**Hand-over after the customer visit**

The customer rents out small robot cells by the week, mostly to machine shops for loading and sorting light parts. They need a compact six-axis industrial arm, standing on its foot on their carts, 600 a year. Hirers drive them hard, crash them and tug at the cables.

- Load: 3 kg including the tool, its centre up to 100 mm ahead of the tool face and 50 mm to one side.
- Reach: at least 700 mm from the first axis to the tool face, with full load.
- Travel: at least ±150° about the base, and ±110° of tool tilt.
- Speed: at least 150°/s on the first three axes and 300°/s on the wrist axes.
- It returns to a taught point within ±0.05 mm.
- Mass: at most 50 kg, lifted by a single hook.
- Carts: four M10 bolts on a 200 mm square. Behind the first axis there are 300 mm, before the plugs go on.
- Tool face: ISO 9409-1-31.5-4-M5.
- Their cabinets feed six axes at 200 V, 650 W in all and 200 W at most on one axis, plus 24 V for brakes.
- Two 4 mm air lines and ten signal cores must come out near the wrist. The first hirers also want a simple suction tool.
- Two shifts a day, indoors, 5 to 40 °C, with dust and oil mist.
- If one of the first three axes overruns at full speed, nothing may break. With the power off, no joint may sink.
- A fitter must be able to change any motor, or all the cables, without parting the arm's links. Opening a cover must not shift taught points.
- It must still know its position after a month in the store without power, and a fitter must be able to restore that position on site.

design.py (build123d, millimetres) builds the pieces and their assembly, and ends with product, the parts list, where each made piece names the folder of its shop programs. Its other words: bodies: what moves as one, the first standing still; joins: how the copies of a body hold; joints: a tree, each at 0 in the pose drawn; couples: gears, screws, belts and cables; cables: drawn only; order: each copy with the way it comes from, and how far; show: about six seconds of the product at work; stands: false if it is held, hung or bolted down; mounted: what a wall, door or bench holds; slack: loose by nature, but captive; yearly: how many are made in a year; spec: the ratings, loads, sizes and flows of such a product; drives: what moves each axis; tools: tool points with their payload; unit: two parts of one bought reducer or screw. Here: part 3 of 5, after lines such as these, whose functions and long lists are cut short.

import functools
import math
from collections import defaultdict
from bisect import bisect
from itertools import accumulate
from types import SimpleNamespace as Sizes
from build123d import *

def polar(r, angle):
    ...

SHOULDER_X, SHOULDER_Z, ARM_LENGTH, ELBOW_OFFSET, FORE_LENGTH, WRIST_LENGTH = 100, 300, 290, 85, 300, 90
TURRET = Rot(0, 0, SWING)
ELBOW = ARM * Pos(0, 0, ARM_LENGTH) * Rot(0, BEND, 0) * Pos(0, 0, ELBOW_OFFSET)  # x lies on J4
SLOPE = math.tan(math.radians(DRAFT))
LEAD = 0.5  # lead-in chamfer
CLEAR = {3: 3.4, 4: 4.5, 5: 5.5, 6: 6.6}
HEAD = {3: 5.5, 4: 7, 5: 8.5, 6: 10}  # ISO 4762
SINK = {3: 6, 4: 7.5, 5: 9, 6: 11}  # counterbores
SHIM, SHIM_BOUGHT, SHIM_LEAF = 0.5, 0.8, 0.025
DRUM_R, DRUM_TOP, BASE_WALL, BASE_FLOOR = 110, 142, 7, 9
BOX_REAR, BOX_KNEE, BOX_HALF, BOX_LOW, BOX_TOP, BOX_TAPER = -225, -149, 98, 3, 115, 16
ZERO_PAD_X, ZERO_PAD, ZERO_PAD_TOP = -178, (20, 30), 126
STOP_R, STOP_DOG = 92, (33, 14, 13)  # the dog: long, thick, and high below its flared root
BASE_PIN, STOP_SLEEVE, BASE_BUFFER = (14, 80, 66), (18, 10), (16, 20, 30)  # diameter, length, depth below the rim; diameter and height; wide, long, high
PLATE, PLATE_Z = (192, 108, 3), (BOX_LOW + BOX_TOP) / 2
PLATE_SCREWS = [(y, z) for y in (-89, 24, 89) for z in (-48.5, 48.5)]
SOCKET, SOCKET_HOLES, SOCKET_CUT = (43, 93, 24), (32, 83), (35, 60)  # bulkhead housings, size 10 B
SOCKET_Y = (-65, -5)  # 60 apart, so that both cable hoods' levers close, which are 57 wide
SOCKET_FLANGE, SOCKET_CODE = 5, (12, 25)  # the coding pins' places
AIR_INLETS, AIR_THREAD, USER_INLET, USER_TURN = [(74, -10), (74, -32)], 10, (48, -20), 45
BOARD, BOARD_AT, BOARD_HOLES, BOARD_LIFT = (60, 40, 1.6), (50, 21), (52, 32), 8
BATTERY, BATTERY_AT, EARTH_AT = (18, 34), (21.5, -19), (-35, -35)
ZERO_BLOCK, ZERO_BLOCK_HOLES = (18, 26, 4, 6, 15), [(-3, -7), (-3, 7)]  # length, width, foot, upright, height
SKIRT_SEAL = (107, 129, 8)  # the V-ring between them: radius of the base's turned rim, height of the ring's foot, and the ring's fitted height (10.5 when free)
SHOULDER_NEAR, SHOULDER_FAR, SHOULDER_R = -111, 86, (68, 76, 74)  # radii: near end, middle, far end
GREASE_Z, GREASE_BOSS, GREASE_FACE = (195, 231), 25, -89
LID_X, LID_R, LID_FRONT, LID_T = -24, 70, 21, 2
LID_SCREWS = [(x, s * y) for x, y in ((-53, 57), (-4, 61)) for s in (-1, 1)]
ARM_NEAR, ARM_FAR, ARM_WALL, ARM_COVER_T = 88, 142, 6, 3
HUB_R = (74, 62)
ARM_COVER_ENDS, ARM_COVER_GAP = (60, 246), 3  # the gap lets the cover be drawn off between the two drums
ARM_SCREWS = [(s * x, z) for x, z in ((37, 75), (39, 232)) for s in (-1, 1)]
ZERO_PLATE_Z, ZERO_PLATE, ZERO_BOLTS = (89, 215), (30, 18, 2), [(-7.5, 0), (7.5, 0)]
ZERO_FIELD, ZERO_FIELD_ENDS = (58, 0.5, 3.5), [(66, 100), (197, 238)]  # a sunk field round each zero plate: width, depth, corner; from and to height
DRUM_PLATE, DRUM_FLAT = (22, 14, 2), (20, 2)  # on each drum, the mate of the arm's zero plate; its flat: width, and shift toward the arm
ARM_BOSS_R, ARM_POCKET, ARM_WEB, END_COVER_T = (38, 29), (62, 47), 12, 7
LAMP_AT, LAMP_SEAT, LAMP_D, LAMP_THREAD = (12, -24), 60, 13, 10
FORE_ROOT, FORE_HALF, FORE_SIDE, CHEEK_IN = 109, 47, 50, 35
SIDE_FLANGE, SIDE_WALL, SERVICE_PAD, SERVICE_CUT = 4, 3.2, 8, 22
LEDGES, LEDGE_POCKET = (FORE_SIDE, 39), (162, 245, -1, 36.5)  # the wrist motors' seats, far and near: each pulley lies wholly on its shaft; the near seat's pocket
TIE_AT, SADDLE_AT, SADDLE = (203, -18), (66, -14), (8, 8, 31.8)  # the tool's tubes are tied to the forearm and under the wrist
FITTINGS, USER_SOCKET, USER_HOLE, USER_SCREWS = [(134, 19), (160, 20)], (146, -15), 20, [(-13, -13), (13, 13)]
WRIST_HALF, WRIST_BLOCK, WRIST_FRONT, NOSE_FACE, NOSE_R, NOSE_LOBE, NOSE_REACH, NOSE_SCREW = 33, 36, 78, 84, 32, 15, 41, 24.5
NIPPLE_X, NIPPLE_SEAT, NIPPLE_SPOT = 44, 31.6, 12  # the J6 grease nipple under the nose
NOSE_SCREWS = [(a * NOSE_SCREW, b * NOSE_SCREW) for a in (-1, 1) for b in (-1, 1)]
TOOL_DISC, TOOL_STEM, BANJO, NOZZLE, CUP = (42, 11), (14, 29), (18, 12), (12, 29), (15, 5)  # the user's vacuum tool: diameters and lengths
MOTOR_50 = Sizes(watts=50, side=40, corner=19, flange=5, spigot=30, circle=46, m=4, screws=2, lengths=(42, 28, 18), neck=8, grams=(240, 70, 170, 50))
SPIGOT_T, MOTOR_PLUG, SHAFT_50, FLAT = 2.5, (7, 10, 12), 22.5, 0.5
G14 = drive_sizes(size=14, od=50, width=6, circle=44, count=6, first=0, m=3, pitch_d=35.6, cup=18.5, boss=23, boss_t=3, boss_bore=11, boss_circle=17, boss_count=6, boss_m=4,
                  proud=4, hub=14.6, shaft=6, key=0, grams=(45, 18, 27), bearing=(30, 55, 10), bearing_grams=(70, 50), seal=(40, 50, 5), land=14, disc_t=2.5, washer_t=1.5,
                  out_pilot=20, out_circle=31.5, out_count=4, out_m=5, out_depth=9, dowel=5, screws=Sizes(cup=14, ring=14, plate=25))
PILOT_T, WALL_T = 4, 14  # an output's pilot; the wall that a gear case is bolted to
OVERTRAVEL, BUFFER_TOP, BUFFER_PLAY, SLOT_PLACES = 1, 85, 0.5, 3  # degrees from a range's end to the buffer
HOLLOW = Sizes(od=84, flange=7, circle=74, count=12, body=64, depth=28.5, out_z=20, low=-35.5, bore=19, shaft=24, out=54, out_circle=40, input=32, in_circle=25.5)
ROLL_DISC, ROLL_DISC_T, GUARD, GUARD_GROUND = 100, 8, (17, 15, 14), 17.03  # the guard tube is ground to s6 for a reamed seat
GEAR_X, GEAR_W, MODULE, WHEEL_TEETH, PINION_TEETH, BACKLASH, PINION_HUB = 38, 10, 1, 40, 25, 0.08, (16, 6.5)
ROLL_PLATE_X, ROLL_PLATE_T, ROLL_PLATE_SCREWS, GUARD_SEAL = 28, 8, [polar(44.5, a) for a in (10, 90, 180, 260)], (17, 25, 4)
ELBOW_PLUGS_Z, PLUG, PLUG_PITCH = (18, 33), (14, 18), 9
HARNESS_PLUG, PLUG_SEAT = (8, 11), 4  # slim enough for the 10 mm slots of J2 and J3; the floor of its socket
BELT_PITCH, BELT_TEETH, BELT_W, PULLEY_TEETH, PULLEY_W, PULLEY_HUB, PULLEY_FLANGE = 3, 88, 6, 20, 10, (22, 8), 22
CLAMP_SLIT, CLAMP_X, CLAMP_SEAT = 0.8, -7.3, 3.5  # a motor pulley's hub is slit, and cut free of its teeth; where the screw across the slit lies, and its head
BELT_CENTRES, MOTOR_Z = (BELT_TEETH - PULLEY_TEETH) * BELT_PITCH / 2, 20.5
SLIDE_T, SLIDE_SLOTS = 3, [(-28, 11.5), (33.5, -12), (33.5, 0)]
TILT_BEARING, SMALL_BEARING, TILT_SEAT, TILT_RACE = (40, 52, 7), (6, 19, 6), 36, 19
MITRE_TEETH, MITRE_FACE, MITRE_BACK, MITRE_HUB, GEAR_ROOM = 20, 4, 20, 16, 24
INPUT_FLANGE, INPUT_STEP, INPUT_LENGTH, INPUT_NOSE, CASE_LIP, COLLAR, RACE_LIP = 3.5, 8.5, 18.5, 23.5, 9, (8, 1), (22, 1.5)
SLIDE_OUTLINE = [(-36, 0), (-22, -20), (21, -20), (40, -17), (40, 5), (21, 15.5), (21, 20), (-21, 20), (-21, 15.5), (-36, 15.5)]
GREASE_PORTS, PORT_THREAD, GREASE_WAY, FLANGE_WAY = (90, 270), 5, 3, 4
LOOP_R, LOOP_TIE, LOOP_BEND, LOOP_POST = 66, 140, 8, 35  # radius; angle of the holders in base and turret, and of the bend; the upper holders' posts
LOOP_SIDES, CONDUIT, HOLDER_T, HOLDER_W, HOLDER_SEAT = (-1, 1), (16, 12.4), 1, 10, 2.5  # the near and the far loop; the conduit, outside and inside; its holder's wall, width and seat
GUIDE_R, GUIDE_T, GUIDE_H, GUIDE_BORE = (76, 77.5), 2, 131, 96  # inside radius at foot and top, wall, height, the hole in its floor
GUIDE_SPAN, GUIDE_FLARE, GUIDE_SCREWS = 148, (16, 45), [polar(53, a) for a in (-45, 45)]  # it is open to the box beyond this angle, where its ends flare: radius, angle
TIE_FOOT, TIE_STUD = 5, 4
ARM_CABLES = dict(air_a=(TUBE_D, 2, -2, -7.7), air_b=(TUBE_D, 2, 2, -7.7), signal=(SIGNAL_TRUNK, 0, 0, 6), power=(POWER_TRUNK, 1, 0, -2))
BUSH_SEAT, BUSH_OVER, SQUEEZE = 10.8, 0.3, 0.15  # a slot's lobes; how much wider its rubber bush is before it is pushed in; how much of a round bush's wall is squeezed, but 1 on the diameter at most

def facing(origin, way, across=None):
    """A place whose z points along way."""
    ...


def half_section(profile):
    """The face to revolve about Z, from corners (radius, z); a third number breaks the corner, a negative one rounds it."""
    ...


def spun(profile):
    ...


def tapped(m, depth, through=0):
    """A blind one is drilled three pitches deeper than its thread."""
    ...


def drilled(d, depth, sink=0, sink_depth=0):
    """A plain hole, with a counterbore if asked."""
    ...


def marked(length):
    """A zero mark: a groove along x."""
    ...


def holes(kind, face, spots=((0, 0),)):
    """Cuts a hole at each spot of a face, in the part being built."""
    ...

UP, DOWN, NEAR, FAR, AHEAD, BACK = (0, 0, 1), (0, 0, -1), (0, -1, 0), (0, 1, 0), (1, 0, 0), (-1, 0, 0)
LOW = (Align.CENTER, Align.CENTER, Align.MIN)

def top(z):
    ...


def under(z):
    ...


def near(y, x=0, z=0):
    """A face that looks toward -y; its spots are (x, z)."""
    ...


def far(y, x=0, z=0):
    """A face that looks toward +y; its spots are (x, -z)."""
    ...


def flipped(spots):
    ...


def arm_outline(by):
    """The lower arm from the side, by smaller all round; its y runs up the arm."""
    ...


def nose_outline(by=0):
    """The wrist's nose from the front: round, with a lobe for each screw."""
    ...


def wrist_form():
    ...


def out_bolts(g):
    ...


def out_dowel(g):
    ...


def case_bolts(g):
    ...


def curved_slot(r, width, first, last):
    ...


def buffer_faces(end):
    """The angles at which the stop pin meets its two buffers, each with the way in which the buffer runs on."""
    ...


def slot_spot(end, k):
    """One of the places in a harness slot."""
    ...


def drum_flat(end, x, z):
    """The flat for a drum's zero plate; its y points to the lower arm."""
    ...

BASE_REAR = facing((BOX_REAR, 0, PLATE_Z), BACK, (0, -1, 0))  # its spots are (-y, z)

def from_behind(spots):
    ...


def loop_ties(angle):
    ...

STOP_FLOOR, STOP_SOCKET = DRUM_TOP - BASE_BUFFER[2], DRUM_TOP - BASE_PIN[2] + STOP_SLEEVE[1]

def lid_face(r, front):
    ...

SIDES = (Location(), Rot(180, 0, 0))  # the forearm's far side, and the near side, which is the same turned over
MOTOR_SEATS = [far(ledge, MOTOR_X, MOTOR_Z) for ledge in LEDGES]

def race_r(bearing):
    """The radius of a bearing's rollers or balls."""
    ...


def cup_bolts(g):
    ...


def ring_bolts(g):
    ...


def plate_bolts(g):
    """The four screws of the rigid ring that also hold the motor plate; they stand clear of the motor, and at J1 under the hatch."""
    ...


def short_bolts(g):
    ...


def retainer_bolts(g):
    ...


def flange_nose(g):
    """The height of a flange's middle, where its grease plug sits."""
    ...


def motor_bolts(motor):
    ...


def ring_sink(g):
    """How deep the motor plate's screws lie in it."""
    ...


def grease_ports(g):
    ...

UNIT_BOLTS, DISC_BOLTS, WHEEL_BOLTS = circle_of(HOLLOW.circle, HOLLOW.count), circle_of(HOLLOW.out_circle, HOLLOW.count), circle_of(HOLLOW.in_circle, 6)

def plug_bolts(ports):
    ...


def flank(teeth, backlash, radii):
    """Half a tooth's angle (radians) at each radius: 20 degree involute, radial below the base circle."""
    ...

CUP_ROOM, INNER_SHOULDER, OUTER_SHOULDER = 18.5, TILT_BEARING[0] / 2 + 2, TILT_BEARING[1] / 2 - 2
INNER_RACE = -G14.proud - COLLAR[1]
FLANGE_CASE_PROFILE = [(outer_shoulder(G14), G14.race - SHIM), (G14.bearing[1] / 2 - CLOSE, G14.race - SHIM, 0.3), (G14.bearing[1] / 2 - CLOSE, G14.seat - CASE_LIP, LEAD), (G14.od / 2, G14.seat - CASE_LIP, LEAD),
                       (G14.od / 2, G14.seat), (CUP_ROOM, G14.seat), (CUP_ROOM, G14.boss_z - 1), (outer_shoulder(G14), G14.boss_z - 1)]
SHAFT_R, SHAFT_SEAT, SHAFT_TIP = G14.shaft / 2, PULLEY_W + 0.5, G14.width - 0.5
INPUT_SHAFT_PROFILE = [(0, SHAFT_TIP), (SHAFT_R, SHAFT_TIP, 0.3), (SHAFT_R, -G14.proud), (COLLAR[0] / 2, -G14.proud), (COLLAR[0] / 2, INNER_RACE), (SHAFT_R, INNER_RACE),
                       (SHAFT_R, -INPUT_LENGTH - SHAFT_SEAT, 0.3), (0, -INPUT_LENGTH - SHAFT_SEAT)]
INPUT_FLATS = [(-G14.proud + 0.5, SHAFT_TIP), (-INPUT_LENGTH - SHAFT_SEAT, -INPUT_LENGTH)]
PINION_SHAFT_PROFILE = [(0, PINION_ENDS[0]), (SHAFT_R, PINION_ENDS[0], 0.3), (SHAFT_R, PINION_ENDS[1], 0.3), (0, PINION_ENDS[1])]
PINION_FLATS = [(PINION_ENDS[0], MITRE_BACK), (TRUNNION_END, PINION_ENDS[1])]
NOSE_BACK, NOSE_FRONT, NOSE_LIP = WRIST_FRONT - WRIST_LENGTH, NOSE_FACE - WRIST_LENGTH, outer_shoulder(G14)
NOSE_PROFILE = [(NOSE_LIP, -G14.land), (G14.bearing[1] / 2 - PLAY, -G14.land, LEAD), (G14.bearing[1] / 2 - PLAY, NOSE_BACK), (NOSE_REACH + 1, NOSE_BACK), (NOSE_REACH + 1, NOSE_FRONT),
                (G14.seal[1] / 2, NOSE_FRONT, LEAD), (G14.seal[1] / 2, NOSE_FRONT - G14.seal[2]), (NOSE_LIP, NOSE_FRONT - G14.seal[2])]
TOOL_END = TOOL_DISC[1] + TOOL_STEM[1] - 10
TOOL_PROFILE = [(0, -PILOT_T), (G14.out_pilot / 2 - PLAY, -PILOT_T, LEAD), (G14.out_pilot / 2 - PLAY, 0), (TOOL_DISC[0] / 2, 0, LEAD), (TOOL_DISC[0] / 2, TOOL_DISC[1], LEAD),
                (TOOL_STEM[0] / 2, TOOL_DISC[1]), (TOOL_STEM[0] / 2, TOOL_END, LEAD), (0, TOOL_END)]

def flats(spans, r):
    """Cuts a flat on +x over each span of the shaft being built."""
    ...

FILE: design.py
def make_flange_case():
    with BuildPart() as case:
        revolve(half_section(FLANGE_CASE_PROFILE), Axis.Z)
        holes(tapped(3, 9.5), under(G14.seat), ring_bolts(G14))
        outside = near(-G14.bearing[1] / 2, 0, NIPPLE_X - WRIST_LENGTH)  # the grease's way from the nipple to the cup
        holes(drilled(NIPPLE_SPOT, 1), outside, [(0, 2)])
        holes(drilled(GREASE_WAY, G14.bearing[1] / 2 - CUP_ROOM + 0.5), outside, [(0, 4.5)])
    return case.part


def make_input_shaft():
    with BuildPart() as shaft:
        revolve(half_section(INPUT_SHAFT_PROFILE), Axis.Z)
        flats(INPUT_FLATS, SHAFT_R)
        holes(tapped(3, 5), top(SHAFT_TIP))
    return shaft.part


def make_pinion_shaft():
    with BuildPart() as shaft:
        revolve(half_section(PINION_SHAFT_PROFILE), Axis.Z)
        flats(PINION_FLATS, SHAFT_R)
    return shaft.part


def make_nose_plate():
    with BuildPart() as plate:
        revolve(half_section(NOSE_PROFILE), Axis.Z)
        extrude(top(-G14.land) * nose_outline(), amount=G14.land, dir=UP, mode=Mode.INTERSECT)
        holes(drilled(CLEAR[4], NOSE_FRONT - NOSE_BACK, SINK[4], 4), top(NOSE_FRONT), NOSE_SCREWS)
        holes(marked(4), top(NOSE_FRONT), [(NOSE_R - 1, 0)])  # the flange's dowel hole lines up with it
    return plate.part


def make_tool_stem():
    with BuildPart() as stem:
        revolve(half_section(TOOL_PROFILE), Axis.Z)
        holes(drilled(CLEAR[5], TOOL_DISC[1], SINK[5], 6), top(TOOL_DISC[1]), out_bolts(G14))
        holes(tapped(8, 11), top(TOOL_END))
    return stem.part


def make_zero_block():
    length, width, foot, upright, high = ZERO_BLOCK
    with BuildPart() as block:
        Box(length, width, foot, align=LOW)
        with Locations(((length - upright) / 2, 0, 0)):
            Box(upright, width, high, align=LOW)
        holes(drilled(CLEAR[4], foot), top(foot), ZERO_BLOCK_HOLES)
        holes(marked(upright + 2), top(high), [((length - upright) / 2, 0)])
    return block.part


# ================================================================ the moulded guide of the J1 loops
def guide_body(wall, low, high):
    """The room inside the guide's wall between two heights, or with its thickness the guide's outside; both lean outward alike."""
    flare, turn = GUIDE_FLARE
    centre, outlines = Vector(*polar(GUIDE_R[0] + flare, GUIDE_SPAN)), []
    for z in (low, high):
        by = wall + (GUIDE_R[1] - GUIDE_R[0]) * z / GUIDE_H
        lip = [tuple(centre - Vector(*polar(flare - by, GUIDE_SPAN - a)))[:2] for a in (0, turn, 2 * turn)]
        arcs = [lip, [lip[0], (GUIDE_R[0] + by, 0), *flipped(lip[:1])], flipped(lip)]
        ends = [(x, y, z) for x, y in (lip[2], *flipped(lip[2:]))]
        outlines.append(Wire([*[Edge.make_three_point_arc(*[(x, y, z) for x, y in arc]) for arc in arcs], Edge.make_line(*ends)]))
    return Solid.make_loft(outlines, True)


GUIDE_REAR = polar(GUIDE_R[0] + GUIDE_FLARE[0], GUIDE_SPAN)[0] - polar(GUIDE_FLARE[0], GUIDE_SPAN - GUIDE_FLARE[1])[0]


def make_loop_guide():
    with BuildPart() as guide:
        add(guide_body(GUIDE_T, 0, GUIDE_H))
        with BuildPart(mode=Mode.SUBTRACT) as room:
            add(guide_body(0, GUIDE_T, GUIDE_H))
            fillet(room.edges().group_by(Axis.Z)[0].filter_by(GeomType.LINE, reverse=True), 0.6)
        split(bisect_by=Plane((GUIDE_REAR, 0, 0), z_dir=(1, 0, -SLOPE)))
        with BuildSketch():
            Circle(GUIDE_BORE / 2)
            with Locations(*loop_ties(LOOP_TIE), *GUIDE_SCREWS):
                Circle(CLEAR[4] / 2)
        extrude(amount=GUIDE_T, mode=Mode.SUBTRACT)
    return guide.part


# ================================================================ laser-cut pieces
def socket_bolts():
    return [(y + a * SOCKET_HOLES[0] / 2, b * SOCKET_HOLES[1] / 2) for y in SOCKET_Y for a in (-1, 1) for b in (-1, 1)]


BOARD_BOLTS = [(a * BOARD_HOLES[0] / 2, b * BOARD_HOLES[1] / 2) for a in (-1, 1) for b in (-1, 1)]
BATTERY_BOLTS = [(0, s * (BATTERY[1] / 2 - 4)) for s in (-1, 1)]
PLATE_M3 = [(BOARD_AT[0] + y, BOARD_AT[1] + z) for y, z in BOARD_BOLTS] + [(BATTERY_AT[0] + BATTERY[0] / 2 + 3 + y, BATTERY_AT[1] + z) for y, z in BATTERY_BOLTS]
PLATE_M3 += [(USER_INLET[0], USER_INLET[1] + s * math.hypot(*USER_SCREWS[0])) for s in (-1, 1)]


def connector_blank():
    with BuildSketch() as blank:
        RectangleRounded(*PLATE[:2], 3)
        with Locations(*from_behind([(y, 0) for y in SOCKET_Y])):
            RectangleRounded(*SOCKET_CUT, 1.5, mode=Mode.SUBTRACT)
        with Locations(*from_behind(PLATE_SCREWS)):
            Circle(CLEAR[4] / 2, mode=Mode.SUBTRACT)
        with Locations(*from_behind(AIR_INLETS)):
            Circle(AIR_THREAD / 2 + 0.25, mode=Mode.SUBTRACT)
        with Locations(*from_behind([USER_INLET])):
            Circle(USER_HOLE / 2, mode=Mode.SUBTRACT)
    return blank.sketch


def make_connector_plate():
    with BuildPart() as plate:
        extrude(connector_blank(), amount=PLATE[2])
        for m, spots in ((3, PLATE_M3), (4, [EARTH_AT, *socket_bolts()])):
            holes(tapped(m, PLATE[2], 1), top(PLATE[2]), from_behind(spots))
    return plate.part


def make_turret_lid():
    with BuildPart() as lid:
        with BuildSketch():
            add(lid_face(LID_R, LID_FRONT))
            with Locations(*LID_SCREWS):
                Circle(CLEAR[4] / 2, mode=Mode.SUBTRACT)
        extrude(amount=LID_T)
    return lid.part


ARM_COVER_M4 = [(x, z) for z in ZERO_PLATE_Z for x, _ in ZERO_BOLTS]


def arm_cover_blank():
    with BuildSketch() as blank:
        add(arm_outline(0.5))
        with Locations((0, ARM_COVER_ENDS[0])):
            Rectangle(4 * HUB_R[0], ARM_COVER_ENDS[1] - ARM_COVER_ENDS[0], align=(Align.CENTER, Align.MIN), mode=Mode.INTERSECT)
        for z, r in zip((0, ARM_LENGTH), HUB_R):
            with Locations((0, z)):
                Circle(r + ARM_COVER_GAP, mode=Mode.SUBTRACT)
        with Locations(*ARM_SCREWS):
            Circle(CLEAR[5] / 2, mode=Mode.SUBTRACT)
    return blank.sketch


ZERO_FLOOR = ARM_COVER_T - ZERO_FIELD[1]


def zero_field(low, high):
    with BuildSketch() as field:
        with Locations((0, (low + high) / 2)):
            RectangleRounded(ZERO_FIELD[0], high - low, ZERO_FIELD[2])
    return top(ZERO_FLOOR) * field.sketch


def make_arm_cover():
    with BuildPart() as cover:
        extrude(arm_cover_blank(), amount=ARM_COVER_T, dir=UP)
        for ends in ZERO_FIELD_ENDS:
            extrude(zero_field(*ends), amount=ZERO_FIELD[1], dir=UP, mode=Mode.SUBTRACT)
        holes(tapped(4, ZERO_FLOOR, 1), top(ZERO_FLOOR), ARM_COVER_M4)  # for the zero plates only, at 0.5 N m; nothing stands into the harness's channel
    return cover.part


def notched_plate(size, m):
    with BuildPart() as plate:
        with BuildSketch():
            RectangleRounded(*size[:2], 1.5)
            Polygon((0, size[1] / 2 - 4), (3, size[1] / 2), (-3, size[1] / 2), align=None, mode=Mode.SUBTRACT)  # the zero notch
            with Locations(*ZERO_BOLTS):
                Circle(CLEAR[m] / 2, mode=Mode.SUBTRACT)
        extrude(amount=size[2])
    return plate.part


def make_zero_plate():
    return notched_plate(ZERO_PLATE, 4)


def make_drum_plate():
    return notched_plate(DRUM_PLATE, 3)


def slide_blank():
    with BuildSketch() as blank:
        Polygon(*flipped(SLIDE_OUTLINE)[::-1], align=None)
        fillet(blank.vertices(), 2)
        Circle(MOTOR_50.spigot / 2 + 0.15, mode=Mode.SUBTRACT)
        with Locations(*flipped(SLIDE_SLOTS)):
            SlotCenterToCenter(3, CLEAR[4], mode=Mode.SUBTRACT)  # to tension the belt
    return blank.sketch


def make_motor_slide():
    with BuildPart() as slide:
        extrude(slide_blank(), amount=SLIDE_T, dir=UP)
        holes(tapped(4, SLIDE_T, 1), top(SLIDE_T), motor_bolts(MOTOR_50))
    return slide.part


def make_battery_board():
    with BuildPart() as board:
        with BuildSketch():
            Rectangle(*BOARD[:2])
            with Locations(*BOARD_BOLTS):
                Circle(1.6, mode=Mode.SUBTRACT)
        extrude(amount=BOARD[2])
    return board.part


# ================================================================ bought parts
def socket_cut(af, z, depth):
    """The hexagon socket of the screw being built."""
    with BuildSketch(Plane.XY.offset(z)) as hexagon:
        RegularPolygon(af / 2, 6, major_radius=False)
    return Solid.extrude(hexagon.face(), (0, 0, -depth))


KEY_AF = {3: 2.5, 4: 3, 5: 4, 6: 5}


def cap_screw(m, length):
    return spun([(0, -length), (m / 2, -length, 0.12 * m), (m / 2, 0), (HEAD[m] / 2, 0), (HEAD[m] / 2, m, 0.09 * m), (0, m)]).cut(socket_cut(KEY_AF[m], m, 0.55 * m))


def button_screw(m, length):
    r, high = 0.95 * m, 0.55 * m
    return spun([(0, -length), (m / 2, -length, 0.12 * m), (m / 2, 0), (r, 0), (r, 0.15 * high), (0.75 * r, 0.7 * high), (0.45 * r, high), (0, high)]).cut(socket_cut(KEY_AF[m] - 0.5, high, 0.6 * high))


def set_screw(m, length):
    return spun([(0, -length), (m / 2, -length, 0.12 * m), (m / 2, 0), (0, 0)]).cut(socket_cut(m / 2, 0, min(0.5 * m, length / 2)))


def ring(bore, outside, thick):
    return spun([(bore / 2, 0), (outside / 2, 0), (outside / 2, thick), (bore / 2, thick)])


def peeled_shim(bore, outside):
    """As peeled, before the screws nip it."""
    return ring(bore, outside, SHIM + SHIM_LEAF)


def dowel(d, length):
    return spun([(0, 0), (d / 2, 0, 0.4), (d / 2, length, 0.4), (0, length)])


def outer_ring(bearing, lip=None):
    """A bearing's outer ring with its track, standing on z = 0; lip: a flange at the top."""
    p, wide, r = race_r(bearing) + 0.2, bearing[2], bearing[1] / 2
    h = (bearing[1] - bearing[0]) / 9
    rim = [(r, wide - lip[1]), (lip[0] / 2, wide - lip[1]), (lip[0] / 2, wide)] if lip else [(r, wide, 0.04 * wide)]
    return spun([(p, 0), (r, 0, 0.04 * wide), *rim, (p, wide), (p, wide / 2 + h), (p + h - 0.15, wide / 2), (p, wide / 2 - h)])


def inner_ring(bearing):
    """Its inner ring; the row of rollers or balls is one ridge."""
    p, wide, r = race_r(bearing), bearing[2], bearing[0] / 2
    h = (bearing[1] - bearing[0]) / 9
    return spun([(r, 0, 0.04 * wide), (p - 0.2, 0), (p - 0.2, wide / 2 - h), (p + 0.15, wide / 2 - h), (p + h, wide / 2), (p + 0.15, wide / 2 + h), (p - 0.2, wide / 2 + h), (p - 0.2, wide), (r, wide, 0.04 * wide)])


def lip_seal(size):
    """A rotary shaft seal, its closed side on z = 0."""
    r, h, w = size[0] / 2, (size[1] - size[0]) / 2, size[2]
    return spun([(r + a * h, b * w) for a, b in ((0.22, 0), (1, 0), (1, 1), (0.76, 1), (0.72, 0.28), (0.36, 0.28), (0.42, 0.9), (0.23, 0.95), (0, 0.72), (0.2, 0.28))])


def end_cover(d):
    return spun([(0, 0), (d / 2, 0, 0.6), (d / 2, -END_COVER_T, 0.6), (d / 2 - 2, -END_COVER_T), (d / 2 - 2, -2), (0, -2)])


def circular_spline(g):
    with BuildPart() as part:
        revolve(half_section([(0.501 * g.pitch_d, g.seat), (g.od / 2, g.seat, 0.4), (g.od / 2, g.back, 0.4), (0.501 * g.pitch_d, g.back)]), Axis.Z)
        holes(drilled(CLEAR[g.m], g.width), top(g.seat), ring_bolts(g))
    return part.part


def flexspline(g):
    r, t, z, b = 0.4965 * g.pitch_d, 0.012 * g.pitch_d, g.boss_z, g.boss / 2
    with BuildPart() as cup:
        revolve(half_section([(g.boss_bore / 2, z), (b, z), (b, z - t / 2), (r - 4 * t, z - t / 2), (r - t / 2, z - 4 * t), (r - t / 2, g.seat + t), (r, g.seat), (r, g.back), (r - 1.5 * t, g.back),
                              (r - 1.5 * t, z - 4.5 * t), (r - 4.5 * t, z - 1.5 * t), (b, z - 1.5 * t), (b, z - g.boss_t), (g.boss_bore / 2, z - g.boss_t)]), Axis.Z)
        holes(drilled(CLEAR[g.boss_m], g.boss_t), top(z), cup_bolts(g))
    return cup.part


def wave_generator(g):
    ball, mid, rim, face = 0.07 * g.pitch_d, 0.41 * g.pitch_d, 0.477 * g.pitch_d, g.back + 0.3
    with BuildPart() as plug:
        revolve(half_section([(g.shaft / 2, g.seat), (rim, g.seat), (rim, face), (mid + 0.4 * ball, face), (mid + 0.4 * ball, g.back + g.width / 2), (mid - 0.4 * ball, g.back + g.width / 2),
                              (mid - 0.4 * ball, face), (g.hub / 2, face), (g.hub / 2, g.hub_end), (g.shaft / 2, g.hub_end)]), Axis.Z)
        if g.key:
            with Locations((g.shaft / 2, 0, g.hub_end)):
                Box(0.9 * g.key, g.key, g.width + g.proud, align=LOW, mode=Mode.SUBTRACT)
        else:
            holes(tapped(3, g.hub / 2, 1), facing((g.hub / 2, 0, g.back - g.proud / 2), AHEAD))
    return plug.part


def motor_outline(motor, less=0):
    with BuildSketch() as outline:
        Rectangle(motor.side - 2 * less, motor.side - 2 * less)
        Rectangle(2 * (motor.corner - less), 2 * (motor.corner - less), rotation=45, mode=Mode.INTERSECT)
    return outline.sketch


def motor_plugs(motor):
    """The heights of the power and brake plug and of the encoder plug, on the motor's +x side."""
    stator, brake, encoder = motor.lengths
    return -stator + MOTOR_PLUG[2] / 2, -stator - brake - encoder / 2


def motor_stator(motor):
    length = motor.lengths[0]
    with BuildPart() as stator:
        extrude(motor_outline(motor), amount=-length)
        with BuildSketch():
            Rectangle(motor.side, motor.side)
            Rectangle(motor.circle + 8, motor.circle + 8 if motor.screws == 4 else 2 * motor.corner, rotation=45, mode=Mode.INTERSECT)
        extrude(amount=-motor.flange)
        Cylinder(motor.spigot / 2, SPIGOT_T, align=LOW)
        with Locations((motor.side / 2 + MOTOR_PLUG[0] / 2, 0, motor_plugs(motor)[0])):
            Box(*MOTOR_PLUG)
        holes(drilled(CLEAR[motor.m], motor.flange), top(0), motor_bolts(motor))
        holes(drilled(motor.neck + 0.1, length + SPIGOT_T), top(SPIGOT_T))
        holes(drilled(0.5 * motor.side + 1, length - 18), top(-11))
    return stator.part


def motor_brake(motor):
    with BuildPart() as brake:
        extrude(top(-motor.lengths[0]) * motor_outline(motor, 0.5), amount=-motor.lengths[1])
        holes(drilled(motor.neck + 0.1, motor.lengths[1]), top(-motor.lengths[0]))
        holes(drilled(0.7 * motor.side + 1, 4), top(-motor.lengths[0] - 4))
    return brake.part


def motor_encoder(motor):
    start = -sum(motor.lengths[:2])
    with BuildPart() as encoder:
        extrude(top(start) * motor_outline(motor, 1), amount=-motor.lengths[2])
        with Locations((motor.side / 2 + MOTOR_PLUG[0] / 2 - 0.5, 0, motor_plugs(motor)[1])):
            Box(MOTOR_PLUG[0] + 1, *MOTOR_PLUG[1:])
        holes(drilled(0.6 * motor.side + 2, 9), top(start))
    return encoder.part


def motor_rotor(motor, g=None):
    """Shaft, magnets, brake disc and code disc; keyed and tapped for a wave generator, or plain with a flat."""
    r, stator, end = motor.neck / 2, motor.lengths[0], -sum(motor.lengths[:2])
    step, tip = (g.hub_end - g.motor_z, g.seat - g.motor_z - 0.5) if g else (0, SHAFT_50)
    nose = [(r, step, LEAD), (g.shaft / 2, step), (g.shaft / 2, tip, LEAD)] if g else [(r, tip, LEAD)]
    collar = lambda radius, low, high: [(r, low), (radius, low), (radius, high), (r, high)]
    with BuildPart() as rotor:
        revolve(half_section([(0, end - 6), (0.3 * motor.side, end - 6), (0.3 * motor.side, end - 4), (r, end - 4), *collar(0.35 * motor.side, -stator - 7.8, -stator - 4.2),
                              *collar(0.25 * motor.side, 7.1 - stator, -11.1), *nose, (0, tip)]), Axis.Z)
        if g:
            with Locations((g.shaft / 2, 0, step + 1)):
                Box(0.75 * g.key, g.key, tip - step - 2, align=LOW)
            holes(tapped(g.key, 9), top(tip))
        else:
            flats([(SPIGOT_T + 1, tip)], r)
    return rotor.part


def hollow_housing():
    h = HOLLOW
    with BuildPart() as case:
        revolve(half_section([(h.shaft / 2 + 0.1, -h.depth), (h.body / 2, -h.depth, 0.8), (h.body / 2, 0), (h.od / 2, 0), (h.od / 2, h.flange), (h.body / 2, h.flange), (h.body / 2, h.out_z - 1, 0.8),
                              (h.out / 2 + 0.1, h.out_z - 1), (h.out / 2 + 0.1, 12), (h.out / 2 + 2.1, 10), (h.out / 2 + 0.1, 8), (h.out / 2 + 0.1, 2), (h.shaft / 2 + 0.1, 2)]), Axis.Z)
        holes(drilled(CLEAR[3], h.flange), top(h.flange), UNIT_BOLTS)
    return case.part


def hollow_output():
    h = HOLLOW
    with BuildPart() as disc:
        revolve(half_section([(h.shaft / 2 + 0.1, 2.1), (h.out / 2, 2.1), (h.out / 2, 8), (h.out / 2 + 2, 10), (h.out / 2, 12), (h.out / 2, h.out_z, LEAD), (h.shaft / 2 + 2.5, h.out_z),
                              (h.shaft / 2 + 2.5, h.out_z - 1), (h.shaft / 2 + 0.1, h.out_z - 1)]), Axis.Z)
        holes(drilled(3, 5), top(h.out_z), DISC_BOLTS)
    return disc.part


def hollow_input():
    h = HOLLOW
    with BuildPart() as shaft:
        revolve(half_section([(h.bore / 2, h.low), (h.input / 2, h.low, 0.3), (h.input / 2, -h.depth - 0.1), (h.shaft / 2, -h.depth - 0.1), (h.shaft / 2, h.out_z + 1, LEAD), (h.bore / 2, h.out_z + 1)]), Axis.Z)
        holes(drilled(3, 5), under(h.low), WHEEL_BOLTS)
    return shaft.part


PULLEY_R = PULLEY_TEETH * BELT_PITCH / (2 * math.pi)
DRIVEN_SCREW_Z = COLLAR[1] + PULLEY_W / 2
BELT_LAND, BELT_BACK, BELT_TOOTH = 0.38, 0.8, [(1, 0), (0.75, 0.7), (0.35, 1.1)]  # half a tooth: along the belt, depth


CLAMP_Z = (PULLEY_HUB[1] - CLAMP_SLIT) / 2
CLAMP_FACE = far(CLAMP_SEAT, CLAMP_X, CLAMP_Z)


def pulley(hub, bore):
    """A flanged HTD 3M pulley above its hub. A long hub clamps the shaft and has the set screw; over a mere collar, that lies between the flanges."""
    tip, flange = PULLEY_R - BELT_LAND, 1.2
    with BuildPart() as part:
        low, high = hub[1] + flange, hub[1] + PULLEY_W - flange
        revolve(half_section([(0, hub[1]), (PULLEY_FLANGE / 2, hub[1]), (PULLEY_FLANGE / 2, low), (tip, low), (tip, high), (PULLEY_FLANGE / 2, high),
                              (PULLEY_FLANGE / 2, high + flange), (0, high + flange)]), Axis.Z)
        Cylinder(hub[0] / 2, hub[1], align=LOW)
        with BuildSketch(Plane.XY.offset(low)):
            with PolarLocations(tip, PULLEY_TEETH, 180 / PULLEY_TEETH):
                Polygon((0.2, 1.1), (-0.75, 0.8), (-1.25, 0.4), (-1.25, -0.4), (-0.75, -0.8), (0.2, -1.1), align=None)
        extrude(amount=high - low, mode=Mode.SUBTRACT)
        holes(drilled(bore, high + flange), top(high + flange))
        if hub is COLLAR:
            holes(tapped(3, tip, 1), facing((tip, 0, DRIVEN_SCREW_Z), AHEAD))
        else:
            holes(tapped(3, hub[0] / 2, 1), facing((hub[0] / 2, 0, CLAMP_Z), AHEAD))
            Box(hub[0], CLAMP_SLIT, hub[1], align=(Align.MAX, Align.CENTER, Align.MIN), mode=Mode.SUBTRACT)
            with Locations((0, 0, hub[1])):
                Box(hub[0], hub[0], CLAMP_SLIT, align=(Align.MAX, Align.MIN, Align.MAX), mode=Mode.SUBTRACT)
            holes(drilled(CLEAR[3], hub[0] / 2 + CLAMP_SEAT, SINK[3], hub[0] / 2), CLAMP_FACE * top(hub[0] / 2))
            holes(tapped(3, hub[0] / 2, 1), CLAMP_FACE * top(-CLAMP_SEAT))
    return part.part


def timing_belt():
    """Round two equal pulleys, the first at the origin and the second on +x."""
    def at(s, h):
        lap = BELT_CENTRES + math.pi * PULLEY_R
        back, s = divmod(s, lap)
        turn = max(s - BELT_CENTRES, 0) / PULLEY_R
        x, y = min(s, BELT_CENTRES) + (PULLEY_R + h) * math.sin(turn), (PULLEY_R + h) * math.cos(turn)
        return (BELT_CENTRES - x, -y) if back else (x, y)

    tooth = [(-u, h) for u, h in BELT_TOOTH] + BELT_TOOTH[::-1]
    with BuildPart() as belt:
        with BuildSketch():
            with Locations((BELT_CENTRES / 2, 0)):
                SlotCenterToCenter(BELT_CENTRES, 2 * (PULLEY_R + BELT_BACK))
            Polygon(*[at((k + 0.5) * BELT_PITCH + u, 0.02 - BELT_LAND - h) for k in range(BELT_TEETH) for u, h in tooth][::-1], align=None, mode=Mode.SUBTRACT)
        extrude(amount=BELT_W / 2, both=True)
    return belt.part


MITRE_SCREW_Z = MITRE_BACK - 4


def mitre_gear():
    """Straight teeth on a 45 degree cone whose apex is the origin; the hub lies up z."""
    r, lean = MODULE * MITRE_TEETH / 2, math.sqrt(0.5)
    cone, radii = r / lean, [r / lean + MODULE * h for h in (-1.6, -0.8, 0, 0.5, 1)]
    side = [(rho * math.cos(a) - cone, rho * math.sin(a)) for rho, a in zip(radii, flank(MITRE_TEETH / lean, 1.5 * BACKLASH, radii))]
    heel = [Vector(r + h * lean, w, r - h * lean) for h, w in side + flipped(side[::-1])]
    toe, root = 1 - MITRE_FACE / cone, (r - 1.25 * MODULE * lean, r + 1.25 * MODULE * lean)
    with BuildPart() as gear:
        revolve(half_section([(SHAFT_R, toe * root[1]), (toe * root[0], toe * root[1]), root, (MITRE_HUB / 2, 2 * r - MITRE_HUB / 2), (MITRE_HUB / 2, MITRE_BACK, 0.3), (SHAFT_R, MITRE_BACK)]), Axis.Z)
        with PolarLocations(0, MITRE_TEETH, 180 / MITRE_TEETH):
            add(Solid.make_loft([Wire.make_polygon([p * k for p in heel]) for k in (toe + 0.01, 0.995)], True))
        holes(tapped(3, MITRE_HUB / 2, 1), facing((MITRE_HUB / 2, 0, MITRE_SCREW_Z), AHEAD))
    return gear.part


def base_buffer():
    with BuildPart() as pad:
        with BuildSketch():
            RectangleRounded(*BASE_BUFFER[:2], 2.5)
        extrude(amount=BASE_BUFFER[2])
    return pad.part


def buffer_height(end):
    return BUFFER_TOP - ARM_NEAR - end.gear.mount


def track_buffer(end):
    """A piece of strip as it lies in its track: the pin meets its face on +x, and its round end bears on the lug."""
    r, width = end.track[0], end.track[1] - 2 * BUFFER_PLAY
    with BuildPart() as pad:
        with BuildSketch():
            add(curved_slot(r, width, -10, math.degrees((end.buffer - width / 2) / r)))
            Rectangle(4 * r, r, align=(Align.CENTER, Align.MAX), mode=Mode.SUBTRACT)
        extrude(amount=buffer_height(end) / 2, both=True)
    return pad.part

def cable_bush(d, seat, length):
    """A slit rubber bush, as it is before its seat squeezes it."""
    return ring(d, round(min(seat + 1, d + (seat - d) / (1 - SQUEEZE)), 1), length)


def slot_bush(end):
    """Fills a drum's slot round its two trunks and two tubes; slit from each bore to the edge, and drawn as it is before the slot squeezes it."""
    r, width, first, last_angle = end.slot
    with BuildPart() as bush:
        with BuildSketch():
            add(curved_slot(r, width + BUSH_OVER, first, last_angle))
            with Locations(*[slot_spot(end, k) for k in range(SLOT_PLACES)]):
                Circle((BUSH_SEAT + BUSH_OVER) / 2)
            for d, k, across, _ in ARM_CABLES.values():
                with Locations(Vector(*slot_spot(end, k)) * (1 + across / r)):
                    Circle(d / 2 + 0.02, mode=Mode.SUBTRACT)
        extrude(amount=WALL_T)
    return bush.part


def skirt_seal():
    """A V-ring on the base's rim, its lip at working height."""
    r, _, high = SKIRT_SEAL
    return spun([(r, 0), (r + 6, 0), (r + 6, 5), (r + 2.5, 6), (r + 7.5, high - 0.5), (r + 7, high), (r, 7)])


def eye_bolt():
    """DIN 580 M8."""
    with BuildPart() as bolt:
        revolve(half_section([(0, -13), (4, -13, 0.7), (4, 0), (10, 0), (10, 2.7), (2.3, 6), (0, 6)]), Axis.Z)
        with Locations(Location((0, 0, 18), (90, 0, 0))):
            Torus(14, 4)
    return bolt.part


def pilot_lamp():
    return spun([(0, -14), (LAMP_THREAD / 2, -14), (LAMP_THREAD / 2, 0), (LAMP_D / 2, 0), (LAMP_D / 2, 15, -1), (0, 15)])


def hex_fitting(m, thread, af, high, nose, bore):
    """A threaded fitting on its seat: stud, hexagon and round nose (diameter, length)."""
    with BuildPart() as fitting:
        with BuildSketch():
            RegularPolygon(af / 2, 6, major_radius=False)
        extrude(amount=high)
        revolve(half_section([(0, -thread), (m / 2, -thread, 0.4), (m / 2, 0), (nose[0] / 2, 0), (nose[0] / 2, high + nose[1], 0.5), (0, high + nose[1])]), Axis.Z)
        holes(drilled(bore, thread + high + nose[1]), top(high + nose[1]))
    return fitting.part


def air_fitting():
    return hex_fitting(AIR_THREAD, 10, 17, 5, (11, 7), 4)


def hex_nut(m, af, high):
    with BuildPart() as nut:
        with BuildSketch():
            RegularPolygon(af / 2, 6, major_radius=False)
            Circle(m / 2, mode=Mode.SUBTRACT)
        extrude(amount=high)
    return nut.part


def guard_liner():
    """Keeps the cables off the guard tube; its flared end lies over the tube's mouth."""
    bore, r, end = GUARD[2] / 2, GUARD[1] / 2, FORE_ROOT + PILOT_T
    return spun([(bore, ROLL_PLATE_X - 0.5), (r + 0.02, ROLL_PLATE_X - 0.5, 0.2), (r + 0.02, end), (r + 3, end), (r + 3, end + 1), (bore, end + 1, -0.8)])


def screw_plug():
    return spun([(0, -4), (PORT_THREAD / 2, -4, 0.4), (PORT_THREAD / 2, 0), (4, 0), (4, 3, 0.4), (0, 3)]).cut(socket_cut(2.5, 3, 2))


def standoff(m, length, stud):
    with BuildPart() as part:
        with BuildSketch():
            RegularPolygon(HEAD[m] / 2, 6, major_radius=False)
        extrude(amount=length)
        Cylinder(m / 2, stud, align=(Align.CENTER, Align.CENTER, Align.MAX))
        holes(drilled(m, 6), top(length))
    return part.part


def bulkhead_housing(code):
    """code: the diagonal on which its two coding pins stand."""
    wide, long, high = SOCKET
    with BuildPart() as housing:
        with BuildSketch():
            RectangleRounded(wide, long, 3)
        extrude(amount=SOCKET_FLANGE)
        with BuildSketch():
            RectangleRounded(wide - 2, long - 20, 4)
        extrude(amount=high - 4)
        with BuildSketch(Plane.XY.offset(high - 4)):  # the collar that holds the seal
            RectangleRounded(*SOCKET_CUT, 3)
            RectangleRounded(SOCKET_CUT[0] - 3, SOCKET_CUT[1] - 3, 1.5, mode=Mode.SUBTRACT)
        extrude(amount=3)
        with BuildSketch():
            Rectangle(SOCKET_CUT[0] - 2, SOCKET_CUT[1] - 3)  # the contact insert
        extrude(amount=-12)
        with Locations(Location((0, 0, 13), (0, 90, 0))):
            Cylinder(2.5, wide + 4)  # latch pins
        with Locations(*[(s * code * SOCKET_CODE[0], s * SOCKET_CODE[1], high - 4) for s in (-1, 1)]):
            Cylinder(2, 4, align=LOW)
        holes(drilled(CLEAR[4], SOCKET_FLANGE), top(SOCKET_FLANGE), [(a * SOCKET_HOLES[0] / 2, b * SOCKET_HOLES[1] / 2) for a in (-1, 1) for b in (-1, 1)])
    return housing.part


def bulkhead_gasket():
    with BuildPart() as gasket:
        with BuildSketch(Plane.XY.offset(SOCKET[2] - 4)):
            RectangleRounded(SOCKET[0], SOCKET[1] - 19, 5)
            RectangleRounded(*SOCKET_CUT, 3, mode=Mode.SUBTRACT)
        extrude(amount=4)
    return gasket.part


def battery_pack():
    wide, long = BATTERY
    with BuildPart() as pack:
        with BuildSketch():
            RectangleRounded(wide, long, 2)
        extrude(amount=wide)
        with Locations((wide / 2 + 2, 0, 0)):
            Box(10, long, 3, align=LOW)
        holes(drilled(CLEAR[3], 3), Pos(wide / 2 + 3, 0, 3), BATTERY_BOLTS)
    return pack.part


def ring_terminal():
    with BuildPart() as terminal:
        with BuildSketch():
            Circle(4)
            with Locations((0, 6)):
                Rectangle(4, 12)
            Circle(2.15, mode=Mode.SUBTRACT)
        extrude(amount=0.8)
        with Locations((0, 9, 0)):
            Box(4, 6, 4, align=LOW)
    return terminal.part


def plug_ports(ports):
    return [(k - (ports - 1) / 2) * PLUG_PITCH for k in range(ports)]


def plug_outline(play=0):
    """Two cut corners key it."""
    with BuildSketch() as outline:
        Rectangle(*[size + 2 * play for size in HARNESS_PLUG])
        chamfer(outline.vertices().group_by(Axis.Y)[-1], 1.5)
    return outline.sketch


def plug_block(ports):
    """A row of keyed sockets, mouths up, joined in pairs: the trunk's tails go into one half, and the leads that run on into the other."""
    with BuildPart() as block:
        Box(ports * PLUG_PITCH + 14, PLUG[0], 4, align=LOW)
        Box(ports * PLUG_PITCH + 1, PLUG[0], 2 * PLUG[1] / 3, align=LOW)
        with BuildSketch(Plane.XY.offset(PLUG_SEAT)):
            with Locations(*[(x, 0) for x in plug_ports(ports)]):
                add(plug_outline(0.05))
        extrude(amount=PLUG[1], mode=Mode.SUBTRACT)
        holes(drilled(CLEAR[3], 4), top(4), plug_bolts(ports))
    return block.part


def harness_plug():
    with BuildPart() as plug:
        extrude(plug_outline(), amount=PLUG[1] - PLUG_SEAT)
    return plug.part


def user_socket():
    with BuildPart() as socket:
        with BuildSketch():
            Circle(14)
            SlotCenterToCenter(2 * math.hypot(*USER_SCREWS[0]), 8, rotation=45)
        extrude(amount=2)
        revolve(half_section([(0, -SERVICE_PAD - 2), (USER_HOLE / 2 - 0.25, -SERVICE_PAD - 2), (USER_HOLE / 2 - 0.25, 0), (11, 0), (11, 18), (0, 18)]), Axis.Z)
        holes(drilled(CLEAR[3], 2), top(2), USER_SCREWS)
    return socket.part


def user_cap():
    return spun([(11, 6), (16, 6), (18, 9), (18, 25, -7), (0, 27), (0, 18), (11, 18)])


def tie_mount(bundle):
    """With its tie closed round a bundle that runs along x."""
    with BuildPart() as mount:
        revolve(half_section([(0, -TIE_STUD), (2, -TIE_STUD), (2, 0), (4, 0), (4, TIE_FOOT - 0.5), (0, TIE_FOOT - 0.5)]), Axis.Z)
        with Locations(Location((0, 0, TIE_FOOT + bundle / 2), (0, 90, 0))):
            Cylinder(bundle / 2 + 1.5, 4)
            Cylinder(bundle / 2, 4, mode=Mode.SUBTRACT)
    return mount.part


def conduit_holder():
    """A clip whose rib sits in a groove of a conduit that runs along x; its screw lies under the conduit."""
    r = CONDUIT[0] / 2
    with BuildPart() as holder:
        Box(HOLDER_W, 2 * (r + HOLDER_T), TIE_FOOT + 1.7 * r, align=LOW)
        with Locations(Location((0, 0, TIE_FOOT + r), (0, 90, 0))):
            Cylinder(r, HOLDER_W, mode=Mode.SUBTRACT)
        holes(drilled(CLEAR[4], TIE_FOOT + r, HOLDER_W - 2, TIE_FOOT + r - HOLDER_SEAT), top(TIE_FOOT + r))
    return holder.part


def tie_saddle():
    """Its foam back follows the underside of the wrist."""
    with BuildPart() as saddle:
        with Locations((*SADDLE_AT, -SADDLE[2])):
            Box(*SADDLE[:2], 8, align=LOW)
        add(wrist_form(), mode=Mode.SUBTRACT)
    return saddle.part


BANJO_Z, SWIVEL_D, SWIVEL_COLLAR = (3.5, 8.5), 10, (13, 1)  # the ring turns on the nozzle's stem between two collars, so J6 doesn't wind the tubes up


def banjo():
    low, high, bore = SWIVEL_COLLAR[1] + 0.05, BANJO[1] - SWIVEL_COLLAR[1] - 0.05, SWIVEL_D / 2 + 0.03
    with BuildPart() as part:
        revolve(half_section([(bore, low), (BANJO[0] / 2, low, 0.5), (BANJO[0] / 2, high, 0.5), (bore, high)]), Axis.Z)
        for z in BANJO_Z:
            with Locations(facing((0, -BANJO[0] / 2 + 2, z), NEAR)):
                Cylinder(2.2, 6, align=LOW)
        holes(drilled(2.5, BANJO[0] / 2 + 4), near(-BANJO[0] / 2 - 4), [(0, z) for z in BANJO_Z])
    return part.part


def nozzle():
    r, length, journal, (collar, thick), foot = NOZZLE[0] / 2, NOZZLE[1], SWIVEL_D / 2, SWIVEL_COLLAR, -BANJO[1]
    groove = [(journal, foot + thick + 1.2), (journal - 1, foot + thick + 1.2), (journal - 1, -thick - 1.2), (journal, -thick - 1.2)]  # joins both ports at any angle
    with BuildPart() as part:
        revolve(half_section([(0, foot - 9), (4, foot - 9, 0.6), (4, foot), (collar / 2, foot), (collar / 2, foot + thick), (journal, foot + thick), *groove, (journal, -thick),
                              (collar / 2, -thick), (collar / 2, 0), (r - 1, 0), (r - 1, 8), (r, 9), (r, length, 0.5), (3.5, length), (3.5, length + 2),
                              (4.2, length + 2), (3.5, length + 3), (1.5, length + 3), (1.5, foot), (0, foot)]), Axis.Z)  # the barb holds the cup
        holes(drilled(2.5, journal), near(-journal), [(0, foot + z) for z in BANJO_Z])
    return part.part


def suction_cup():
    return spun([(3.4, 0), (CUP[0] / 2, 0, -1), (CUP[0] / 2, CUP[1]), (CUP[0] / 2 - 1, CUP[1]), (3.4, 2)])


# ================================================================ where each copy stands, what it moves with, and when it is fitted
PLACES, BODIES, JOINS, ORDER = defaultdict(list), defaultdict(list), [], []
GROUND, PAINTED = Location(), "White screw"


def fit(piece, body, *places):
    """Stands copies of a piece on a body, and gives their names."""
    names = [f"{piece}-{len(PLACES[piece]) + k + 1}" for k in range(len(places))]
    PLACES[piece] += places
    BODIES[body] += names
    return names


def put(names, face=None, travel=60):
    """A step of the order: the copies come down the z of a face."""
    return {"put": names, "from": [round(v, 6) for v in Plane(face).z_dir], "travel": travel} if face else {"put": names}


def by_path(names, *moves):
    """A step whose way in has several straight moves, given from the place outward."""
    return {"put": names, "path": [[round(v, 3) for v in move] for move in moves]}


def place(piece, body, at, travel=60, way=None):
    return put(fit(piece, body, at), way or at, travel)


def screws(m, length, body, face, spots=((0, 0),), kind="Screw"):
    return put(fit(f"{kind} M{m}x{length}", body, *[face * Pos(*spot) for spot in spots]), face, length + 15)


def group(name, steps):
    """Builds something aside; its first piece just lies there."""
    ORDER.append({"group": name, "steps": [{"put": steps[0]["put"]}, *steps[1:]]})
    return ["@" + name]


def last(piece):
    return f"{piece}-{len(PLACES[piece])}"


def pressed(first, second):
    JOINS.append([last(first), last(second), "press"])


OVER = Rot(180, 0, 0)


def bearing(name, at, outer, inner, way=None):
    return put(fit(f"{name} outer ring", outer, at) + fit(f"{name} inner ring", inner, at), way or at, 40)


def motor_on(name, motor, face, body, rotor, turn=0, rotor_piece=None):
    names = [fit(f"Motor {motor.watts} W {part}", body, face)[0] for part in ("stator", "brake", "encoder")]
    names += fit(rotor_piece or f"Motor {motor.watts} W rotor", rotor, face * Rot(0, 0, turn))
    MOTORS[name] = Sizes(face=face, motor=motor, body=body, by=[names[0], names[-1]])
    return put(names, face * OVER, 50)


def motor_screws(motor, length, face, body):
    return screws(motor.m, length, body, face * under(-motor.flange), flipped(motor_bolts(motor)))


def set_screw_in(body, axis, z, tip, length):
    """A set screw that bears on the flat of a shaft."""
    return screws(3, length, body, axis * facing((tip + length, 0, z), AHEAD), kind="Set screw")


def cup_on(joint, g, at, body, length):
    """Friction shim, flexspline, washer and screws on the output."""
    inside = g.boss_z - g.boss_t
    return [place(f"Friction shim {g.size}", body, at * top(g.boss_z), 40, at * OVER), place(f"{joint} flexspline", body, at, 40, at * OVER),
            place(f"Cup washer {g.size}", body, at * under(inside), 40),
            screws(g.boss_m, length, body, at * under(inside - g.washer_t), cup_bolts(g))]


def output_group(joint, g, flange, at, fixed, body):
    """Flange, crossed roller bearing, clamp disc and cup."""
    steps = [place(flange, body, at), place(f"Inner shim {g.bearing[0]}", body, at * top(-g.land - SHIM_LEAF), 30, at * OVER), bearing(f"Crossed roller {g.bearing[0]}", at * top(g.race), fixed, body, at * OVER),
             place(f"Friction shim {g.size}", body, at * top(g.race), 30, at * OVER), place(f"Clamp disc {g.size}", body, at, 30, at * OVER)]
    return group(f"{joint} output", [*steps, *cup_on(joint, g, at, body, g.screws.cup), flange_plug(g, at, body)])


def outer_shim(g, at, body):
    return place(f"Outer shim {g.bearing[0]}", body, at * top(g.race - SHIM), 40)


def buffers_in(end, frame, x, z, body, casting):
    """The two buffers at the ends of a stop pin's track."""
    steps, middle = [], frame * near(BUFFER_TOP - buffer_height(end) / 2, x, z)
    for face, way in buffer_faces(end):
        steps.append(place(f"Stop buffer {end.gear.size}", body, middle * Rot(0, 0, face) * (OVER if way < 0 else GROUND), 40, middle * OVER))
        JOINS.append([last(f"Stop buffer {end.gear.size}"), last(casting), "glue"])
    return steps


def flange_plug(g, at, body):
    return screws(PORT_THREAD, 5, body, at * top(flange_nose(g) - LEAD), kind="Set screw")


def cup_gear(joint, g, held, driven, body, output, motor_turn):
    """The gear of J1, J2 or J3, closed on the bench: the rigid ring is meshed with the cup in view.

    held is its place on the link with the motor, driven on the link with the flange.
    """
    out = output_group(joint, g, f"Output flange {g.size}", driven, body, output)
    steps = [place(f"Gear case {g.size}", body, held), outer_shim(g, held, body), put(out, held, 80), place(f"Bearing retainer {g.size}", body, held, 30),
             screws(g.m, g.screws.retainer, body, held * top(-2 - g.m), retainer_bolts(g)), place(f"Output seal {g.seal[0]}", body, held * under(-2), 30, held),
             place(f"Dowel {g.dowel}x12", output, driven * Pos(*out_dowel(g)[0], -6), 20), place(f"{joint} circular spline", body, held, 30, held * OVER),
             screws(g.m, g.screws.ring, body, held * Rot(0, 0, motor_turn) * under(g.back), flipped(short_bolts(g)))]
    pressed(f"Output seal {g.seal[0]}", f"Bearing retainer {g.size}")
    pressed(f"Dowel {g.dowel}x12", f"Output flange {g.size}")
    return steps


def cup_motor(joint, g, held, body, motor_turn, ports, travel):
    """Motor, plate and wave generator: one unit that is turned into the meshed gear last, and comes out again after four screws."""
    rotor, spin = f"{joint} rotor", held * Rot(0, 0, motor_turn)
    face = spin * top(g.motor_z)
    steps = [place(f"Motor plate {g.size}", body, spin), place(f"Input seal {g.input_seal[0]}", body, face * top(SPIGOT_T + 0.5), 30, spin * OVER),
             *[place(piece, body, face * OVER * Pos(*spot), 30) for piece, spot in zip(ports, flipped(grease_ports(g)))],
             motor_on(joint, g.motor, face, body, rotor), motor_screws(g.motor, g.screws.motor, face, body),
             place(f"{joint} wave generator", rotor, spin, 30), place(f"End washer M{g.key}", rotor, spin * top(g.seat), 20), screws(g.key, 10, rotor, spin * top(g.seat + 1.5))]
    pressed(f"Input seal {g.input_seal[0]}", f"Motor plate {g.size}")
    return [put(group(f"{joint} motor", steps), spin * OVER, travel), screws(g.m, g.screws.plate, body, spin * under(g.motor_z + ring_sink(g)), flipped(plate_bolts(g)))]


def mounted(joint, g, held, body, steps, travel):
    return [put(group(f"{joint} gear", steps), held, travel), screws(g.bolt_m, g.screws.bolt, body, held * top(-2 - g.bolt_m), case_bolts(g))]


def bushes_in(end, frame, x, z, body, casting):
    """The slit bush goes round the threaded harness, passes the motor by the cap's opening, and is pushed into the drum's slot from inside."""
    face, piece = frame * near(ARM_NEAR + end.gear.mount, x, z), f"Slot bush {end.gear.size}"
    middle = face * Pos(*slot_spot(end, 1))
    out, inward = Plane(face).z_dir, (face.position - middle.position).normalized() * (end.slot[0] - end.gear.body / 2 - BUSH_SEAT / 2 - 0.7)
    steps = [by_path(fit(piece, body, face), out * 20, inward, out * 180)]
    pressed(piece, casting)
    return steps


def drum_plate_on(end, frame, x, z, body):
    face = frame * drum_flat(end, x, z)
    out, along = Plane(face).z_dir, -Plane(face).y_dir
    return [by_path(fit("Drum plate", body, face), out * 1.8, along * 10, out * 20), screws(3, 6, body, face * top(DRUM_PLATE[2]), ZERO_BOLTS, "Yellow screw")]


def loop_tie(side, face):
    """The place of a holder of the near or far loop, on the guide's floor or hanging in the turret."""
    return Rot(0, 0, side * LOOP_TIE - 90) * Pos(0, LOOP_R) * face


def holders_on(body, faces, length, travel):
    return [put(fit("Conduit holder", body, *faces), faces[0], travel), *[screws(4, length, body, face * top(HOLDER_SEAT), kind="Button screw") for face in faces]]


def small_bearings(axis, low, high, body, shaft):
    """Two flanged bearings, one in each end of a bore; the pulley or gear is pushed home with 20 N before its set screw is tightened, which takes out their play."""
    return [bearing("Input bearing", axis * under(low + SMALL_BEARING[2]), body, shaft), bearing("Input bearing", axis * top(high - SMALL_BEARING[2]), body, shaft)]


def input_steps(joint, at, body, turn):
    """The wave generator on its shaft, in its housing; at is the drive's place."""
    shaft, housing = f"{joint} input", at * top(G14.back)
    spin = housing * Rot(0, 0, turn)
    spindle = group(f"{joint} spindle", [place("Input shaft", shaft, spin), place(f"{joint} wave generator", shaft, at * Rot(0, 0, turn), 30),
                                         place("End washer M3", shaft, spin * top(G14.width), 20), screws(3, 6, shaft, spin * top(G14.width + 1.5), kind="Button screw"),
                                         set_screw_in(shaft, spin, -G14.proud / 2, SHAFT_R - FLAT, 4)])
    return [place("Input housing", body, housing), *small_bearings(housing, -INPUT_LENGTH, INNER_RACE, body, shaft), put(spindle, housing, 50)]


def mitre_on(axis, body):
    return [place("Gear shim", body, axis * top(MITRE_BACK), 30, axis * OVER), place("Mitre gear", body, axis, 30, axis * OVER), set_screw_in(body, axis, MITRE_SCREW_Z, SHAFT_R - FLAT, 5)]


BELT_ANGLE = math.degrees(math.asin(MOTOR_Z / BELT_CENTRES))


def belt_drive(joint, k, start, shaft):
    """Motor, slide, pulleys and belt on one side of the forearm; start is where the driven pulley begins."""
    side = ELBOW * SIDES[k]
    seat, rotor = side * MOTOR_SEATS[k], f"{joint} rotor"
    face, axis, driven = seat * Rot(0, 0, 180), seat * Rot(0, 0, BELT_ANGLE), side * far(start, FORE_LENGTH) * Rot(0, 0, BELT_ANGLE)
    rise = start + COLLAR[1] - LEDGES[k]
    hub = axis * top(rise - PULLEY_HUB[1])
    steps = [place("Motor slide", "forearm", seat), motor_on(joint, MOTOR_50, face, "forearm", rotor, BELT_ANGLE - 180), motor_screws(MOTOR_50, 8, face, "forearm"),
             place("Motor pulley", rotor, hub, 30), screws(3, 10, rotor, hub * CLAMP_FACE), set_screw_in(rotor, hub, CLAMP_Z, MOTOR_50.neck / 2 - FLAT, 5)]
    JOINS.append([last("Motor pulley"), MOTORS[joint].by[1], "clamp"])
    return [put(group(f"{joint} motor", steps), seat, 110), screws(4, 10, "forearm", seat * top(SLIDE_T), flipped(SLIDE_SLOTS)), place("Driven pulley", shaft, driven, 30),
            set_screw_in(shaft, driven, DRIVEN_SCREW_Z, SHAFT_R - FLAT, 5),
            {"put": fit("Timing belt", "forearm", axis * top(rise + PULLEY_W / 2)), "in_place": "wound"}]  # slipped on with the driven pulley, then tensioned on the slide


def plugs_on(ports, body, *faces):
    names = fit(f"Plug block {ports}", body, *faces)
    return [put(names, faces[0], 120), *[screws(3, 10, body, face * top(4), plug_bolts(ports)) for face in faces]]


MOTORS = {}

# ---- base, with its connector plate
OUTSIDE, INSIDE = BASE_REAR * top(PLATE[2]), facing((BOX_REAR, 0, PLATE_Z), AHEAD)
BOARD_PLACE = INSIDE * Pos(*BOARD_AT, BOARD_LIFT)
CONNECTORS = ("Power connector", "Signal connector")
BATTERY_PLACE, USER_PLACE, EARTH_PLACE = INSIDE * Pos(*BATTERY_AT), OUTSIDE * Pos(*from_behind([USER_INLET])[0]) * Rot(0, 0, USER_TURN), INSIDE * Pos(*EARTH_AT)
connector_plate = group("connector plate", [
    place("Connector plate", "base", BASE_REAR),
    *[put(fit(name, "base", OUTSIDE * Pos(-y, 0)) + fit(f"{name} gasket", "base", OUTSIDE * Pos(-y, 0)), OUTSIDE, 40) for name, y in zip(CONNECTORS, SOCKET_Y)],
    screws(4, 8, "base", OUTSIDE * top(SOCKET_FLANGE), from_behind(socket_bolts())),
    put(fit("Air fitting", "base", *[OUTSIDE * Pos(*spot) for spot in from_behind(AIR_INLETS)]), OUTSIDE, 30),
    put(fit("Lock nut", "base", *[INSIDE * Pos(*spot) for spot in AIR_INLETS]), INSIDE, 20),
    place("User socket", "base", USER_PLACE, 30), screws(3, 6, "base", USER_PLACE * top(2), USER_SCREWS), place("User socket cap", "base", USER_PLACE, 30),
    put(fit("Standoff", "base", *[INSIDE * Pos(*BOARD_AT) * Pos(*spot) for spot in BOARD_BOLTS]), INSIDE, 20),
    place("Battery board", "base", BOARD_PLACE, 30), screws(3, 6, "base", BOARD_PLACE * top(BOARD[2]), BOARD_BOLTS),
    place("Battery pack", "base", BATTERY_PLACE, 30), screws(3, 6, "base", BATTERY_PLACE * Pos(BATTERY[0] / 2 + 3, 0, 3), BATTERY_BOLTS),
    place("Earth terminal", "base", EARTH_PLACE, 20), screws(4, 6, "base", EARTH_PLACE * top(0.8))])
ZERO_SEAT = Pos(ZERO_PAD_X, 0, ZERO_PAD_TOP)
STOP_FOOT, GUIDE_FLOOR = Pos(STOP_R, 0, DRUM_TOP - BASE_PIN[2]), top(BASE_FLOOR + GUIDE_T)
base_steps = [put(fit("Base", "base", GROUND)), place("Stop sleeve", "base", STOP_FOOT, 80), place("Stop pin 14", "base", STOP_FOOT, 80),
              put(fit("Base buffer", "base", *[Pos(STOP_R, s * (BASE_PIN[0] + BASE_BUFFER[1]) / 2, STOP_FLOOR) for s in (-1, 1)]), GROUND, 50),
              place("Loop guide", "base", top(BASE_FLOOR), 140), screws(4, 8, "base", GUIDE_FLOOR, GUIDE_SCREWS, "Button screw"),
              *holders_on("base", [loop_tie(side, GUIDE_FLOOR) for side in LOOP_SIDES], 10, 150),
              place("Zero block", "base", ZERO_SEAT, 30), screws(4, 10, "base", ZERO_SEAT * top(ZERO_BLOCK[2]), ZERO_BLOCK_HOLES, "Yellow screw"),
              place("Skirt seal", "base", top(SKIRT_SEAL[1]), 40)]
pressed("Stop sleeve", "Base")
pressed("Stop pin 14", "Stop sleeve")
pressed("Skirt seal", "Base")
JOINS += [[f"Base buffer-{k}", "Base-1", "glue"] for k in (1, 2)] + [[f"{name} gasket-1", f"{name}-1", "glue"] for name in CONNECTORS]  # the seals come bonded on

# ---- turret with the J1 and J2 drives
SHOULDER_SEAT = TURRET * near(SHOULDER_NEAR, SHOULDER_X, SHOULDER_Z)
GREASE_NIPPLES = [TURRET * near(GREASE_FACE, 0, z) for z in GREASE_Z]
